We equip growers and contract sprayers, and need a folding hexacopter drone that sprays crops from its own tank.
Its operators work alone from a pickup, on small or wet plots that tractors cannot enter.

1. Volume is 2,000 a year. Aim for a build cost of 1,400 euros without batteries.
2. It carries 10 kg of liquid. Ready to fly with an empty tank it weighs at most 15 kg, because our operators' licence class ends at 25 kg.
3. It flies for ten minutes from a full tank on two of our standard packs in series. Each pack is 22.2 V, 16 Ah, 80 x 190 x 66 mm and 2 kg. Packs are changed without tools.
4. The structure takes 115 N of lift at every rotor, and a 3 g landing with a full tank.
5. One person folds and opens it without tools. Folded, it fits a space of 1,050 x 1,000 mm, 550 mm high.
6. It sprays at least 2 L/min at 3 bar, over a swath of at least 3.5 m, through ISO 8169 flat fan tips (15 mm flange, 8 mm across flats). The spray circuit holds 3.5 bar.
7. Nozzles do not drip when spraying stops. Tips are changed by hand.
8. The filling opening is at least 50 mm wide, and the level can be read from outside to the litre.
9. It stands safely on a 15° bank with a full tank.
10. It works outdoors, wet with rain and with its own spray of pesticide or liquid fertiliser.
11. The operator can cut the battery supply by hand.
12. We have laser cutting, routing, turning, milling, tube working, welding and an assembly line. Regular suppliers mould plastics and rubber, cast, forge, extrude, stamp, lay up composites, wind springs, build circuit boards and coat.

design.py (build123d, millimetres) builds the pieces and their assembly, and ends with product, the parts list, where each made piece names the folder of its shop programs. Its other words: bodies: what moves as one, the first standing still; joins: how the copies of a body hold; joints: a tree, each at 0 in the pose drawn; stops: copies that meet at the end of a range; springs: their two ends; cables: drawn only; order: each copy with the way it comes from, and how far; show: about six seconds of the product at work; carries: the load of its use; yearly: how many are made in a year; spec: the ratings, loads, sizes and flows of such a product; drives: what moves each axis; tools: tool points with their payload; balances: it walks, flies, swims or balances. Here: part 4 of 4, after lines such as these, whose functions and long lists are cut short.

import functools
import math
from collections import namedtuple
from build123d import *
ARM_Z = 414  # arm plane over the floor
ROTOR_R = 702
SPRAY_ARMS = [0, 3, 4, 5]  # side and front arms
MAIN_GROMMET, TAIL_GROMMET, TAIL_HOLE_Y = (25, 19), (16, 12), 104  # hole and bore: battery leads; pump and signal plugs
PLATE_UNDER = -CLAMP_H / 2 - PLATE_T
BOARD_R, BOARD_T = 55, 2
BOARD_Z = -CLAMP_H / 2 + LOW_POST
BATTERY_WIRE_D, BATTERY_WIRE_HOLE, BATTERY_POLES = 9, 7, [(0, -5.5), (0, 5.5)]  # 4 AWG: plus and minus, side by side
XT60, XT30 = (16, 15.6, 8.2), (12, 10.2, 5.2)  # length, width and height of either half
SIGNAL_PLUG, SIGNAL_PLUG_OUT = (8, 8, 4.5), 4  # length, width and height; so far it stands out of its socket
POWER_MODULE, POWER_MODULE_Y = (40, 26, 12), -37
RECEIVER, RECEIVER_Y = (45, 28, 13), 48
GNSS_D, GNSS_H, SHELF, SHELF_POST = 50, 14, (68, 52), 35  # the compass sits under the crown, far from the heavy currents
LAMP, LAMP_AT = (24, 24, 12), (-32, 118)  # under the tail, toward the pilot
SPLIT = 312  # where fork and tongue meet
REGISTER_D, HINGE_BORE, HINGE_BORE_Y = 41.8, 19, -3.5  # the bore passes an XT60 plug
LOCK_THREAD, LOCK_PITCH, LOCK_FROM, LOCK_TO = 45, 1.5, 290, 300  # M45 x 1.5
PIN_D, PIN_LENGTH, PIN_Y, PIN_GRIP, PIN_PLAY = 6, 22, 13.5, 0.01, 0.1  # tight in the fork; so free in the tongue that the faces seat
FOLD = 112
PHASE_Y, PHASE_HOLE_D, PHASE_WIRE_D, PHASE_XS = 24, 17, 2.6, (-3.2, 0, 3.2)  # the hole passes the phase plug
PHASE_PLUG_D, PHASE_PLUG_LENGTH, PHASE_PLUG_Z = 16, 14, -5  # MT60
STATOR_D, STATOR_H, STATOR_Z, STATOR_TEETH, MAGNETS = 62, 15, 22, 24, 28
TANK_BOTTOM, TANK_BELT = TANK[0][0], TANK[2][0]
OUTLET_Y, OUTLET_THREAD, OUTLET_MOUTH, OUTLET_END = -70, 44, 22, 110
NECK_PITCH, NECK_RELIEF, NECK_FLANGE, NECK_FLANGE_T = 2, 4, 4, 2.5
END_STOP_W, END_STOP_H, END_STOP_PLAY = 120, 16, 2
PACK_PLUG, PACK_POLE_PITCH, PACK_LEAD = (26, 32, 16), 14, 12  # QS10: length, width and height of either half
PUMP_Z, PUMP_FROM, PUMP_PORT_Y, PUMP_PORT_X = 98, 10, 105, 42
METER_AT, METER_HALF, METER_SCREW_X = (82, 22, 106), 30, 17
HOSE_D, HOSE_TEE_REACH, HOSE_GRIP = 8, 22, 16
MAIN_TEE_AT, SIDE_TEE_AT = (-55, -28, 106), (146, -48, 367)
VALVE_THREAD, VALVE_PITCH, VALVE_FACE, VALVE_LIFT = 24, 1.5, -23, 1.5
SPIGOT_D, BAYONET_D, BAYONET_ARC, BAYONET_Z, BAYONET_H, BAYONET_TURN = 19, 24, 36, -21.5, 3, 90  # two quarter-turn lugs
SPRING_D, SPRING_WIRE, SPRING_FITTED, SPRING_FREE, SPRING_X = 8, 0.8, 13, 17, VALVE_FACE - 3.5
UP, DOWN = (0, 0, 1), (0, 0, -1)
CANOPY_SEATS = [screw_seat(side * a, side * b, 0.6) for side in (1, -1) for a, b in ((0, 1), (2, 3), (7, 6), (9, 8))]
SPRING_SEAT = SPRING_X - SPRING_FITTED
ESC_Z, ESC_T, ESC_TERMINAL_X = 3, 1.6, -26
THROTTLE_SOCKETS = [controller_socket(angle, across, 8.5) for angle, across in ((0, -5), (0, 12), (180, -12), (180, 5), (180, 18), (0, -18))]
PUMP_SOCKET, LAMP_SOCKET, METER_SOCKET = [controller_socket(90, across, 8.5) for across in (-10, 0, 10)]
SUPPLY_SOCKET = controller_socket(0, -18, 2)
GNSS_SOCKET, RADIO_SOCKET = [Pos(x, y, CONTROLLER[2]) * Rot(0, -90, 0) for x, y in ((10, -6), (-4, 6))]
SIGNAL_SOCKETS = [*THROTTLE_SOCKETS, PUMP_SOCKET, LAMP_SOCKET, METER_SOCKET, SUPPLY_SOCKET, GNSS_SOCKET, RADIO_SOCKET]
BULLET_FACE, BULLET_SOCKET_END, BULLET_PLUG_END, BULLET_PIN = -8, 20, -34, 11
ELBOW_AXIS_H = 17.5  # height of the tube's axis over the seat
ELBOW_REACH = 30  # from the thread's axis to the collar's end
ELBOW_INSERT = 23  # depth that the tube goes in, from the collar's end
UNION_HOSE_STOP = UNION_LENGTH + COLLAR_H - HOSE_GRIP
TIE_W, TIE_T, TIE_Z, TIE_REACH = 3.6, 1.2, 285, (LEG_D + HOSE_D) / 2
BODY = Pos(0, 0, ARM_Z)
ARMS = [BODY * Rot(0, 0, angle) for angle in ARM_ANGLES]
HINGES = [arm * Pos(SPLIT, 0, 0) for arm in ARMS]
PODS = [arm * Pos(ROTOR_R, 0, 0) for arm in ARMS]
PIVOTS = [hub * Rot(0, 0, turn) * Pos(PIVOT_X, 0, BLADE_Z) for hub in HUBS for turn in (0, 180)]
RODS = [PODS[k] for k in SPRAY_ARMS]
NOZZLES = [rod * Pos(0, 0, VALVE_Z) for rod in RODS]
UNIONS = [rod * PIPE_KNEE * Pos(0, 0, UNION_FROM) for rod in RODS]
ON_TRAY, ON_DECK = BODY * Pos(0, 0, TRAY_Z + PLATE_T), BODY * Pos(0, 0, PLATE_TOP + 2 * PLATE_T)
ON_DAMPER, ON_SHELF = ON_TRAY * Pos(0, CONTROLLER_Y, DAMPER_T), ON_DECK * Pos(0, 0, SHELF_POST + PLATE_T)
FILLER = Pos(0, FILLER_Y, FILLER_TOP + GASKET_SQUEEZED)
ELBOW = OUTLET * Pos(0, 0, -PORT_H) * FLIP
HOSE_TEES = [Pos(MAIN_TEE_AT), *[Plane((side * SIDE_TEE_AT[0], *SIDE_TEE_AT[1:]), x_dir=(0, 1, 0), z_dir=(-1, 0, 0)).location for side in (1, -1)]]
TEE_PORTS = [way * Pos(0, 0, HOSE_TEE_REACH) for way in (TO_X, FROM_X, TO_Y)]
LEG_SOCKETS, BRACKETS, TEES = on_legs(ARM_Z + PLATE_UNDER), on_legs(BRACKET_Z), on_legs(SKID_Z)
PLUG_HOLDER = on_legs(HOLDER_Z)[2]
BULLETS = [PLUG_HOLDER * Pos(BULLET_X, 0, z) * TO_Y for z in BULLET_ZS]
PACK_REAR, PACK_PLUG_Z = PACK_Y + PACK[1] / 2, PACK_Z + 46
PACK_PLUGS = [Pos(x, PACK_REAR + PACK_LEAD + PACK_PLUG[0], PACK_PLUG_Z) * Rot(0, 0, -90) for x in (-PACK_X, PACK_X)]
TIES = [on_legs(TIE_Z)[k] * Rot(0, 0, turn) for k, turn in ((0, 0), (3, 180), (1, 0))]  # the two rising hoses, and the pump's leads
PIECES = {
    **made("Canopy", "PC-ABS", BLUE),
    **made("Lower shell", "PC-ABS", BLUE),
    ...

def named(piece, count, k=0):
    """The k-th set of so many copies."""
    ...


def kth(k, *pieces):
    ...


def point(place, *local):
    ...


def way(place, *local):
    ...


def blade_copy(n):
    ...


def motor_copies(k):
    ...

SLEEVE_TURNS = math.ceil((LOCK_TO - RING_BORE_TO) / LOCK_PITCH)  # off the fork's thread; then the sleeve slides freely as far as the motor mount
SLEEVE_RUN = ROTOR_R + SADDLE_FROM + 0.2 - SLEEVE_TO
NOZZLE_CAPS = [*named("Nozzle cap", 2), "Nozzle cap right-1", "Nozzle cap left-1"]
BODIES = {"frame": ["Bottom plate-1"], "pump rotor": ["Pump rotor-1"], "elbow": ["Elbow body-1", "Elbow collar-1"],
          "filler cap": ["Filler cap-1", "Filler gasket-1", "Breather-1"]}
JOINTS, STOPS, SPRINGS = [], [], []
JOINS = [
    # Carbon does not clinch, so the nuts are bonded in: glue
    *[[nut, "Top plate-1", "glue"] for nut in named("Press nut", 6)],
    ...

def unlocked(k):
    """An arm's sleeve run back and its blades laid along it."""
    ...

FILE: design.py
for k in range(6):
    n, after = k + 1, (k + 1) % 6
    BODIES[f"arm {n}"] = [*kth(k, "Outer arm", "Hinge tongue", "Motor mount", "Mount cap", "Pod bush", "Speed controller", "Controller cover", "Motor stator",
                               "Motor winding", "Mount cross screw", "Navigation LED", "Lamp lens", "Phase plug", "Phase bung"),
                          *named("Tongue cross screw", 2, k), *named("Mount cap screw", 4, k), *named("Cover screw", 4, k), *named("Motor screw", 4, k),
                          *named("Bearing outer ring", 2, k)]
    BODIES[f"sleeve {n}"] = kth(k, "Lock sleeve")
    BODIES[f"rotor {n}"] = [*kth(k, "Motor bell", "Motor magnets", "Propeller hub", "Hub plate"), *named("Bearing inner ring", 2, k),
                            *named("Hub screw", 4, k), *named("Friction washer", 4, k), *named("Wave washer", 2, k), *named("Pivot bush", 2, k),
                            *named("Pivot screw, thread lock", 2, k)]
    # The speed controller is potted to its mount: glue
    JOINS += [*[[clamp, f"Inner arm-{n}", "clamp"] for clamp in named("Root clamp", 2, k) + named("Root cap", 2, k)],
              [*kth(k, "Hinge fork", "Inner arm"), "glue"], [*kth(k, "Hinge pin", "Hinge fork"), "press"], [*kth(k, "Hinge tongue", "Outer arm"), "glue"],
              [*kth(k, "Lamp lens", "Controller cover"), "glue"], *[[*kth(k, rubber, "Motor mount"), "press"] for rubber in ("Phase bung", "Pod bush")],
              [*kth(k, "Speed controller", "Motor mount"), "glue"], *[[*kth(k, half, "Outer arm"), "clamp"] for half in ("Motor mount", "Mount cap")]]
    JOINTS += [
        # The arms fold together: each needs the next one out of its way.
        {"name": f"fold {n}", "type": "hinge", "on": "frame", "moves": f"arm {n}", "at": point(HINGES[k], 0, PIN_Y, 0), "axis": UP, "range": [0, FOLD],
         "after": {**unlocked(k), **unlocked(after), f"fold {after + 1}": 75}, "holds_by": kth(k, "Disc spring", "Hinge tongue")},
        {"name": f"sleeve {n}", "type": "turn-slide", "on": f"arm {n}", "moves": f"sleeve {n}", "at": point(HINGES[k]), "axis": way(ARMS[k], 1, 0, 0),
         "range": [0, SLEEVE_RUN], "holds_by": kth(k, "Sleeve O-ring", "Lock sleeve")},  # its first turns run on the fork's thread
        {"name": f"rotor {n}", "type": "hinge", "on": f"arm {n}", "moves": f"rotor {n}", "at": point(PODS[k], 0, 0, STATOR_Z), "axis": UP},
    ]
    STOPS += [{"joint": f"fold {n}", "at": end, "between": kth(k, "Hinge tongue", "Hinge fork")} for end in (0, FOLD)]
    STOPS += [{"joint": f"sleeve {n}.slide", "at": end, "between": kth(k, "Lock sleeve", other)} for end, other in ((0, "Hinge tongue"), (SLEEVE_RUN, "Motor mount"))]
for k, pivot in enumerate(PIVOTS):
    BODIES[f"blade {k + 1}"] = [blade_copy(k)]
    JOINTS.append({"name": f"blade {k + 1}", "type": "hinge", "on": f"rotor {k // 2 + 1}", "moves": f"blade {k + 1}", "at": point(pivot), "axis": UP,
                   "range": [-90, 90], "holds_by": [f"Friction washer-{2 * k + 2}", blade_copy(k)]})
for k, (arm, nozzle) in enumerate(zip(SPRAY_ARMS, NOZZLES)):
    BODIES[f"arm {arm + 1}"] += [*kth(k, "Rod holder", "Drop rod", "Rod screw", "Feed pipe", "Reducing union", "Union pipe collar", "Union hose collar",
                                      "Nozzle body", "Nozzle screw", "Valve diaphragm", "Valve spring", "Valve cap", "Tip strainer", "Tip gasket",
                                      "Spray tip", "Pipe O-ring", "Gland washer"), NOZZLE_CAPS[k], *named("Rod holder screw", 2, k)]
    BODIES[f"valve {k + 1}"] = kth(k, "Valve plunger")
    JOINTS.append({"name": f"valve {k + 1}", "type": "slide", "on": f"arm {arm + 1}", "moves": f"valve {k + 1}", "at": point(nozzle, SPRING_X, 0, 0),
                   "axis": way(nozzle, -1, 0, 0), "range": [0, VALVE_LIFT], "holds_by": "load"})
    STOPS += [{"joint": f"valve {k + 1}", "at": end, "between": kth(k, "Valve plunger", other)} for end, other in ((0, "Valve diaphragm"), (VALVE_LIFT, "Valve cap"))]
    SPRINGS.append({"copy": f"Valve spring-{k + 1}", "from": [f"valve {k + 1}", point(nozzle, SPRING_X, 0, 0)], "to": [f"arm {arm + 1}", point(nozzle, SPRING_SEAT, 0, 0)]})
JOINTS += [
    {"name": "pump", "type": "hinge", "on": "frame", "moves": "pump rotor", "at": [0, 50, PUMP_Z], "axis": [0, 1, 0]},
    {"name": "elbow swivel", "type": "hinge", "on": "frame", "moves": "elbow", "at": point(ELBOW), "axis": UP},
    {"name": "filler cap", "type": "screw", "on": "frame", "moves": "filler cap", "at": point(FILLER), "axis": UP, "pitch": NECK_PITCH,
     "range": [0, 2880], "comes_out": True},
]


# ---- Order of assembly
def put(copies, side=UP, travel=40):
    return {"put": [copies] if isinstance(copies, str) else copies, "from": list(side), "travel": travel}


def group(name, first, *steps):
    return {"group": name, "steps": [{"put": [first]}, *steps]}


def plug_in(*sockets):
    return [put(f"Signal plug-{SIGNAL_SOCKETS.index(socket) + 1}", way(socket, 1, 0, 0), 12) for socket in sockets]


def arm_steps(k):
    n, out, back, aside = k + 1, way(ARMS[k], 1, 0, 0), way(ARMS[k], -1, 0, 0), way(ARMS[k], 0, 1, 0)
    fork_screws, tongue_screws = named("Fork cross screw", 4, k), named("Tongue cross screw", 2, k)
    return [
        group(f"cover {n}", f"Controller cover-{n}", put(kth(k, "Lamp lens"))),
        group(f"drive {n}", f"Motor mount-{n}", put(kth(k, "Phase bung")), put(motor_copies(k)), put(named("Motor screw", 4, k), DOWN),
              put(kth(k, "Pod bush"), back, 60), put(kth(k, "Speed controller", "Navigation LED"), DOWN), put(kth(k, "Phase plug"), aside, 12),
              put(f"@cover {n}", DOWN), put(named("Cover screw", 4, k), DOWN)),
        group(f"arm {n}", f"Hinge fork-{n}", put(kth(k, "Inner arm"), back), put(fork_screws[::2]), put(fork_screws[1::2], DOWN),
              put(kth(k, "Sleeve O-ring"), out), put(kth(k, "Hinge tongue"), out), put(kth(k, "Disc spring"), aside), put(kth(k, "Hinge pin")),
              put(kth(k, "Outer arm"), out, 60), put(tongue_screws[0]), put(tongue_screws[1], DOWN), put(kth(k, "Lock sleeve"), out, 400),
              put(kth(k, "Arm grommet"), back, 110), put(f"@drive {n}", DOWN, 90), put(kth(k, "Mount cross screw"), DOWN), put(kth(k, "Mount cap")),
              put(named("Mount cap screw", 4, k))),
        put(f"@arm {n}", UP, 80), put(named("Root cap", 2, k)), put(named("Root pinch screw", 4, k)),
        put(kth(k, "Arm plug"), out, 12), *plug_in(THROTTLE_SOCKETS[k]),
    ]


def nozzle_steps(k):
    n, inward = k + 1, way(RODS[k], -1, 0, 0)
    return [
        group(f"tip {n}", NOZZLE_CAPS[k], *[put(copy) for copy in kth(k, "Spray tip", "Tip gasket", "Tip strainer")]),
        group(f"nozzle {n}", f"Nozzle body-{n}", *[put(copy, inward) for copy in kth(k, "Valve diaphragm", "Valve plunger", "Valve spring", "Valve cap")],
              {**put(f"@tip {n}", DOWN), "turn": {"at": point(NOZZLES[k]), "axis": UP, "angle": -BAYONET_TURN}},
              *[put(copy) for copy in kth(k, "Pipe O-ring", "Gland washer", "Drop rod")], put(kth(k, "Nozzle screw"), inward),
              put(kth(k, "Feed pipe"), UP, 200),
              put(kth(k, "Reducing union", "Union pipe collar", "Union hose collar"), way(UNIONS[k], *UP))),
        put(kth(k, "Rod holder"), DOWN), put(named("Rod holder screw", 2, k), DOWN, 70),
        put(f"@nozzle {n}", DOWN, 60), put(kth(k, "Rod screw"), way(RODS[k], 0, 1, 0)),
    ]


def gear_steps(k, *fittings):
    """One side's skid, legs and brackets are built on the bench, and go into their two sockets as one."""
    fore, aft, out, up, down = [way(TEES[2 * k], *side) for side in (FORE, AFT, (1, 0, 0), UP, DOWN)]
    return [
        group(f"gear {k + 1}", f"Skid-{k + 1}", *[put(tee, end, 260) for tee, end in zip(named("Skid tee", 2, k), (fore, aft))],
              put(named("Tee cross screw", 2, k), down),
              *[put(copy, end, 200) for piece in ("Skid cushion", "Skid plug") for copy, end in zip(named(piece, 2, k), (AFT, FORE))],
              put(named("Leg", 2, k), up), put(named("Tee screw", 4, k), out), put(named("Tank bracket", 2, k), up, 200),
              put(named("Bracket cross screw", 2, k), aft, 20), put(named("Bracket pinch screw", 4, k), fore, 20), *fittings),
        put(f"@gear {k + 1}", down, 160), put(named("Leg cross screw", 2, k), aft, 20), put(named("Leg pinch screw", 2, k), fore, 20),
    ]


FORE, AFT = (0, -1, 0), (0, 1, 0)
ORDER = [
    {"put": ["Bottom plate-1"]}, put(named("Root clamp", 12)), put(named("Bottom plate screw", 24) + named("Arm locating screw", 6), DOWN),
    put(kth(0, "Main grommet", "Tail grommet"), DOWN), put(named("Board standoff", 4)), put(named("Standoff nut", 4), DOWN),
    group("board", "Distribution board-1", put(named("Arm socket", 6) + named("Accessory socket", 2))), put("@board", UP, 60),
    put(named("Tray standoff", 4)), put("Avionics tray-1"), put(named("Tray screw", 4)), put(["Damping pad-1", "Power module-1"]), put("Flight controller-1"),
    put("Accessory plug-2", FORE, 12), *plug_in(SUPPLY_SOCKET),
    *[step for k in range(6) for step in arm_steps(k)],
    group("lower shell", "Lower shell-1", put([*kth(1, "Main grommet", "Tail grommet"), "Status lamp-1"], DOWN)),
    put("@lower shell", DOWN, 110), put(named("Shell screw", 6), UP, 70),
    *[put(named("Leg socket", 2, k), way(TEES[2 * k], *DOWN)) for k in range(2)], put(named("Leg socket screw", 12), UP, 70),
    group("tank", "Tank-1", put("Filler neck-1"), put("Outlet neck-1", DOWN),
          put(named("Plate insert", 4)), put(named("Bracket insert", 4) + named("Plate insert", 4, 1), DOWN, 110),
          put("Battery plate-1"), put(named("Large washer", 4) + named("Battery pad", 2)), put(named("Battery plate screw", 4)),
          put("End pad-1", AFT), put("End pad-2", FORE),
          *[put(copy, DOWN, 70) for copy in kth(0, "Outlet strainer", "Outlet gasket", "Outlet cap")], put(kth(0, "Elbow stud", "Elbow body", "Elbow collar"), DOWN),
          put("Pump bracket-1", DOWN), put(named("Large washer", 4, 1), DOWN),
          put(named("Pump bracket screw", 4), DOWN), put(["Pump-1", "Pump rotor-1"], DOWN), put("Flow meter-1", DOWN),
          put(named("Foot screw", 6), DOWN)),
    group("plug holder", "Plug holder-1", put(["Plus socket-1", "Minus socket-1"], AFT), put("Socket pinch screw-1", way(PLUG_HOLDER, *DOWN))),
    *gear_steps(1, put("@plug holder", way(PLUG_HOLDER, *UP), 120), put("Holder pinch screw-1", AFT)),
    {"put": ["@tank"], "path": [[0, 0, 2], [400, 0, 0]]}, put(named("Tank washer", 2, 1), DOWN, 110), put(named("Tank screw", 2, 1), DOWN, 120),
    *gear_steps(0), put(named("Tank washer", 2), DOWN, 110), put(named("Tank screw", 2), DOWN, 120),
    put("Accessory plug-1", AFT, 12), *plug_in(PUMP_SOCKET, LAMP_SOCKET, METER_SOCKET),
    group("top plate", "Top plate-1", put(named("Press nut", 6), DOWN)), put("@top plate"), put(named("Top plate screw", 24)),
    group("deck", "Cover deck-1", put([*named("Shelf standoff", 4), "Radio receiver-1"]), put(named("Shelf nut", 4), DOWN)), put("@deck"), put(named("Deck screw", 6)),
    group("compass", "Compass shelf-1", put("Satellite module-1")), *plug_in(RADIO_SOCKET, GNSS_SOCKET), put("@compass"), put(named("Shelf screw", 4)),
    *[step for k in range(4) for step in nozzle_steps(k)],
    *[put([f"Hose tee-{k + 1}", *named("Hose tee collar", 3, k)], side) for k, side in enumerate((DOWN, (1, 0, 0), (-1, 0, 0)))],
    *[{"put": [tie], "in_place": "tied"} for tie in named("Cable tie", 3)],
    put("Canopy-1", UP, 90), *[put(screw, wall.z_dir, 15) for screw, wall in zip(named("Canopy screw", 8), CANOPY_SEATS)],
    put(named("Propeller hub", 6)), put(named("Hub screw", 24)), put(named("Pivot bush", 12)), put(named("Friction washer", 24)[::2]),
    put([blade_copy(k) for k in range(12)]), put(named("Friction washer", 24)[1::2]), put(named("Wave washer", 12)), put(named("Hub plate", 6)),
    put(named("Pivot screw, thread lock", 12)),
    group("filler cap", "Filler cap-1", put("Breather-1"), put("Filler gasket-1", DOWN)), put("@filler cap"),
    {"put": named("Battery pack", 2), "path": [[0, 0, END_STOP_H - 2], [0, 300, 0]]}, {"put": ["Battery strap-1"], "in_place": "threaded"},
    put(named("Pack plug", 2), AFT, 80), put(named("Pack socket", 2), AFT, 60), put(["Minus plug-1", "Plus plug-1"], AFT),
]

# ---- Leads and hoses
WORLD = Location()
RED, DARK, SIGNAL, CLEAR = "red rubber", "black rubber", "white rubber", "clear"
OUT, IN = (1, 0, 0), (-1, 0, 0)
IN_TEE = (0, 0, -HOSE_GRIP)
SLACK = [(116 + 45 * k, 12 * (-1) ** k) for k in range(4)]  # x, z: waves in the inner arm pay out the length that folding takes
SUCTION_GRIP = 20
HINGE_WAY_Y, BATTERY_WAY_Z = HINGE_BORE_Y + 2, 338


def via(at, heading, place=WORLD, body="frame"):
    return [body, point(place, *at), way(place, *heading)]


def cable(d, finish, *through):
    return {"d": d, "finish": finish, "through": list(through)}


def from_plug(socket):
    return via((SIGNAL_PLUG_OUT, 0, SIGNAL_PLUG[2] / 2), OUT, ON_DAMPER * socket)


def pack_pole(k, sign, along, heading):
    """A point in line with the plus (1) or minus (-1) pole of a pack's plug."""
    return via((along, -sign * PACK_POLE_PITCH / 2, PACK_PLUG[2] / 2), heading, PACK_PLUGS[k])


def to_the_board(pole):
    """The two leads lie together and take a part of a twist, so that their fields cancel at the compass."""
    lay = 3.45 * (-1) ** pole
    return [via((0, 0, BULLET_SOCKET_END), UP, BULLETS[pole]), via((-72, lay, BATTERY_WAY_Z + lay), (1, 0, 0.2)),
            via((-35, lay, BATTERY_WAY_Z + lay), (60, -lay, lay)), via((-lay, -lay, 371), (lay, -lay, 36)),
            via((*BATTERY_POLES[pole], BOARD_Z), (lay, 0, 40), BODY)]


def arm_leads(k):
    arm, pod, body = ARMS[k], PODS[k], f"arm {k + 1}"
    power = [cable(4.2, colour, via((BOARD_R + XT60[0], s * 3.6, BOARD_Z + BOARD_T + XT60[2] / 2), OUT, arm),
                   *[via((x, s * 3.6, z), OUT, arm) for x, z in SLACK], via((SPLIT - 20, HINGE_WAY_Y + s * 2.3, -3), OUT, arm),
                   via((SPLIT + 20, HINGE_WAY_Y + s * 2.3, -3), OUT, arm, body), via((ESC_TERMINAL_X, s * 3, -3), OUT, pod, body))
             for s, colour in ((1, RED), (-1, DARK))]
    throttle = cable(2.5, SIGNAL, from_plug(THROTTLE_SOCKETS[k]), via((75, 0, 13), OUT, arm), *[via((x, 0, z), OUT, arm) for x, z in SLACK],
                     via((SPLIT - 20, HINGE_WAY_Y, 3), OUT, arm), via((SPLIT + 20, HINGE_WAY_Y, 3), OUT, arm, body), via((ESC_TERMINAL_X, 0, 1), OUT, pod, body))
    phases = [cable(PHASE_WIRE_D, DARK, via((x, PHASE_PLUG_LENGTH, PHASE_PLUG_Z), AFT, pod, body), via((x, PHASE_Y, ESC_Z + 2), UP, pod, body),
                    via((x, PHASE_Y, STATOR_Z - 3.5), UP, pod, body)) for x in PHASE_XS]
    return [*power, throttle, *phases]


def down_the_leg(strand):
    """One of four leads from the tail grommets, through the tie on the left rear leg, to under the tank."""
    across, along, y = 1.4 * (-1) ** strand, 1.4 if strand > 1 else -1.4, 94 + 3.5 * strand
    return [*[via((-across, TAIL_HOLE_Y - 1 + along, z), DOWN) for z in (ARM_Z + PLATE_UNDER + 4, 366)], via((30, y, 348), OUT), via((100, y, 348), OUT),
            via((across, TIE_REACH + along, 0), DOWN, TIES[2]), via((166, y, 200), DOWN), via((150, y, 150), (-1, 0, -1))]


def spray_hose(k, tee, port, *between):
    arm, body = ARMS[SPRAY_ARMS[k]], f"arm {SPRAY_ARMS[k] + 1}"
    return cable(HOSE_D, CLEAR, via(IN_TEE, UP, HOSE_TEES[tee] * TEE_PORTS[port]), *between, via((SPLIT - 45, 8, -31), OUT, arm),
                 via((SPLIT + 70, 6, -29), OUT, arm, body), via((ROTOR_R - 85, 0, -27), OUT, arm, body), via((0, 0, UNION_HOSE_STOP), DOWN, UNIONS[k], body))


def riser(side, *between):
    y = SIDE_TEE_AT[1]
    return cable(HOSE_D, CLEAR, via(IN_TEE, UP, HOSE_TEES[0] * TEE_PORTS[side < 0]), *between, via((side * 168, y, 195), UP),
                 via((side * 158, y - 3, 255), (-side * 0.3, -0.1, 1)), via((0, TIE_REACH, 0), UP, TIES[side < 0]),
                 via(IN_TEE, DOWN, HOSE_TEES[1 + (side < 0)] * TEE_PORTS[2]))


PUMP_LEAD_Z, LAMP_LEAD_Y, PACK_POLE_Z = BOARD_Z + BOARD_T + XT30[2] / 2, TAIL_HOLE_Y + 3.2, PACK_PLUG_Z + PACK_PLUG[2] / 2

# Rail 44.4 V: two like 22.2 V 16 Ah packs, each with a keyed QS10 plug. A harness joins them in series and ends in the two unlike bullet plugs;
#   from their sockets a twisted pair runs to the middle of the distribution board. All of these leads are 4 AWG.
#   It carries 70 A in loaded hover, 150 A in a climb, and 290 A for some seconds at full throttle.
#   Rotors 1 to 6, 48 A at most: an XT60 and a 12 AWG pair through each arm to its 80 A speed controller, which lights the navigation LED;
#   an MT60 plug and three phase leads to the winding. No brakes or encoders.
#   Pump, 1.4 A: a 5 A fuse, an XT30 and a pair behind the left rear leg to the driver in the pump. Power module, 0.4 A: a 2 A fuse, an XT30 and a pair.
# Rail 5 V, 3 A: power module to flight controller, and from there with their signals to receiver, satellite module, status lamp and flow meter.
#   Throttle leads run from the flight controller to each speed controller and to the pump. Each of these leads has its plug at the flight controller.
# Stop: the radio disarms the drives, and the red anti-spark plug cuts the supply. The aircraft has no stop button.
CABLES = [
    *[cable(BATTERY_WIRE_D, colour, pack_pole(k, sign, PACK_PLUG[0] + PACK_LEAD, IN), pack_pole(k, sign, PACK_PLUG[0], IN))
      for k in range(2) for sign, colour in ((1, RED), (-1, DARK))],
    cable(BATTERY_WIRE_D, RED, pack_pole(0, 1, -PACK_PLUG[0], IN), via((-79, 201, 314), (-1, 0, 0.3)), via((0, 0, -100), UP, BULLETS[0]),
          via((0, 0, BULLET_PLUG_END), UP, BULLETS[0])),
    cable(BATTERY_WIRE_D, DARK, pack_pole(0, -1, -PACK_PLUG[0], IN), via((0, 201, PACK_POLE_Z), OUT), pack_pole(1, 1, -PACK_PLUG[0], OUT)),
    cable(BATTERY_WIRE_D, DARK, pack_pole(1, -1, -PACK_PLUG[0], IN), via((5, 211, PACK_POLE_Z), IN), via((-75, 205, PACK_POLE_Z), IN),
          via((0, 0, -97), UP, BULLETS[1]), via((0, 0, BULLET_PLUG_END), UP, BULLETS[1])),
    *[cable(BATTERY_WIRE_D, colour, *to_the_board(pole)) for pole, colour in enumerate((RED, DARK))],
    *[lead for k in range(6) for lead in arm_leads(k)],
    *[cable(1.8, colour, via((x, -BOARD_R - XT30[0], PUMP_LEAD_Z), FORE, BODY), via((x, -76, -3.5), UP, BODY), via((x, -67, 5.5), AFT, BODY),
            via((x, POWER_MODULE_Y - POWER_MODULE[1] / 2, 5.5), AFT, BODY)) for x, colour in ((-2.5, RED), (2.5, DARK))],
    cable(3, DARK, from_plug(SUPPLY_SOCKET), via((38, -22, 6), FORE, BODY), via((POWER_MODULE[0] / 2, POWER_MODULE_Y, 6), IN, BODY)),
    cable(3, DARK, from_plug(GNSS_SOCKET), via((4, -17, 18), FORE, ON_DECK), via((0, -38, -6), UP, ON_SHELF), via((0, -GNSS_D / 2, 6), AFT, ON_SHELF)),
    cable(3, DARK, from_plug(RADIO_SOCKET), via((-6, RECEIVER_Y - RECEIVER[1] / 2, 9), AFT, ON_DECK)),
    cable(2.4, DARK, from_plug(LAMP_SOCKET), via((0, 88, 13), AFT, BODY), via((0, LAMP_LEAD_Y, -8), DOWN, BODY),
          via((0, LAMP_LEAD_Y, 369), DOWN), via((-9, LAMP_LEAD_Y + 1, 360), IN), via((LAMP_AT[0] + LAMP[0] / 2, LAMP_LEAD_Y + 3, 360), IN)),
    *[cable(2.4, colour, via((x, BOARD_R + XT30[0], PUMP_LEAD_Z), AFT, BODY), via((x, 92, PUMP_LEAD_Z), AFT, BODY), *down_the_leg(int(x > 0)),
            via((100, 74 + x, 120), IN), via((55, 66 + x, 117), IN), via((24, 66 + x, 112), IN)) for x, colour in ((1.5, RED), (-1.5, DARK))],
    cable(2.4, SIGNAL, from_plug(PUMP_SOCKET), via((3, 84, 6), AFT, BODY), *down_the_leg(3),
          via((100, 82, 120), IN), via((55, 72, 117), IN), via((24, 72, 112), IN)),
    cable(2.4, SIGNAL, from_plug(METER_SOCKET), via((-3, 84, 6), AFT, BODY), *down_the_leg(2),
          via((128, 55, 118), FORE), via((METER_AT[0] + 17, METER_AT[1], 116), IN)),
    cable(12, CLEAR, *[via((ELBOW_REACH - deep, 0, ELBOW_AXIS_H), OUT, ELBOW) for deep in (ELBOW_INSERT, 0)],
          *[via((0, deep - METER_HALF, 0), AFT, Pos(METER_AT)) for deep in (0, SUCTION_GRIP)]),
    cable(12, CLEAR, *[via((0, METER_HALF - deep, 0), AFT, Pos(METER_AT)) for deep in (SUCTION_GRIP, 0)],
          *[via((PUMP_PORT_X - deep, PUMP_PORT_Y, PUMP_Z), IN) for deep in (0, SUCTION_GRIP)]),
    cable(HOSE_D, CLEAR, *[via((deep - PUMP_PORT_X, PUMP_PORT_Y, PUMP_Z), IN) for deep in (HOSE_GRIP, 0)], via((-84, 63, 100), FORE),
          via(IN_TEE, DOWN, HOSE_TEES[0] * TEE_PORTS[2])),
    riser(1, via((85, -36, 121), OUT)),
    riser(-1),
    spray_hose(0, 1, 0, via((180, 8, 376), (1, 0, 0.2))),
    spray_hose(1, 2, 0, via((-180, 4, 376), (-1, 0, 0.2))),
    spray_hose(2, 2, 1, via((-122, -170, 376), (0.15, -1, 0.1))),
    spray_hose(3, 1, 1, via((128, -170, 376), (-0.1, -1, 0.1))),
]

STOWED = {joint: value for k in range(6) for joint, value in unlocked(k).items()}
VALVES = [f"valve {k + 1}" for k in range(4)]
FOLDS = [f"fold {k + 1}" for k in range(6)]


def spun(turns):
    return {f"rotor {k + 1}": 360 * turns * (-1) ** k for k in range(6)}


def unscrewed(turns):
    return {f"sleeve {k + 1}.{motion}": turns * step for k in range(6) for motion, step in (("turn", 360), ("slide", LOCK_PITCH))}


product = {
    "name": "Agricultural spraying hexacopter drone, 10 litres, folding",
    "yearly": 2000,
    "pieces": PIECES,
    "bodies": BODIES,
    "joins": JOINS,
    "joints": JOINTS,
    "stops": STOPS,
    "springs": SPRINGS,
    # The motors drive their propellers directly: 4000 rpm and 1 N m in loaded hover, 6500 rpm at full throttle.
    "drives": [*[{"joint": f"rotor {k + 1}", "by": kth(k, "Motor stator", "Motor bell"), "rated": 1.4, "peak": 2.7, "speed": 39000} for k in range(6)],
               {"joint": "pump", "by": ["Pump-1", "Pump rotor-1"], "rated": 0.15, "peak": 0.3, "speed": 21000}],
    "tools": [{"on": "Tank-1", "at": [0, 0, TANK_BOTTOM], "payload_kg": 10}],
    "balances": True,
    "cables": CABLES,
    "order": ORDER,
    "carries": [{"on": ["Tank-1"], "newtons": 100}],
    "show": [
        {"move": spun(1), "seconds": 0.6},
        {"move": {**spun(2), "pump": 360, **dict.fromkeys(VALVES, VALVE_LIFT)}, "seconds": 0.4, "steady": True},
        {"move": {**spun(6), "pump": 1800}, "seconds": 1.6, "steady": True},
        {"move": {**unscrewed(SLEEVE_TURNS), **dict.fromkeys(VALVES, 0)}, "seconds": 0.6},
        {"move": STOWED, "seconds": 0.6},
        {"move": dict.fromkeys(FOLDS, FOLD), "seconds": 1.2},
        {"move": dict.fromkeys(FOLDS, 0), "seconds": 1},
        {"move": {**dict.fromkeys(STOWED, 0), **unscrewed(SLEEVE_TURNS)}, "seconds": 0.5},
        {"move": unscrewed(0), "seconds": 0.4},
    ],
    "spec": {"grams": 15000, "size": [None, None, 500], "volts": 44.4, "watts": 3100, "run_hours": 0.17, "use": "outdoor, wet", "rpm": 4000,
             "flows": [{"of": "water", "bar": 0.02, "in": [0, OUTLET_Y, OUTLET_END + 5], "out": point(ELBOW, ELBOW_REACH - 4, 0, ELBOW_AXIS_H), "bore": 6}],
             "loads": [*[{"on": f"Propeller hub-{k + 1}", "newtons": 115, "way": UP} for k in range(6)], {"in": "Nozzle body-1", "bar": 3.5}]},
}
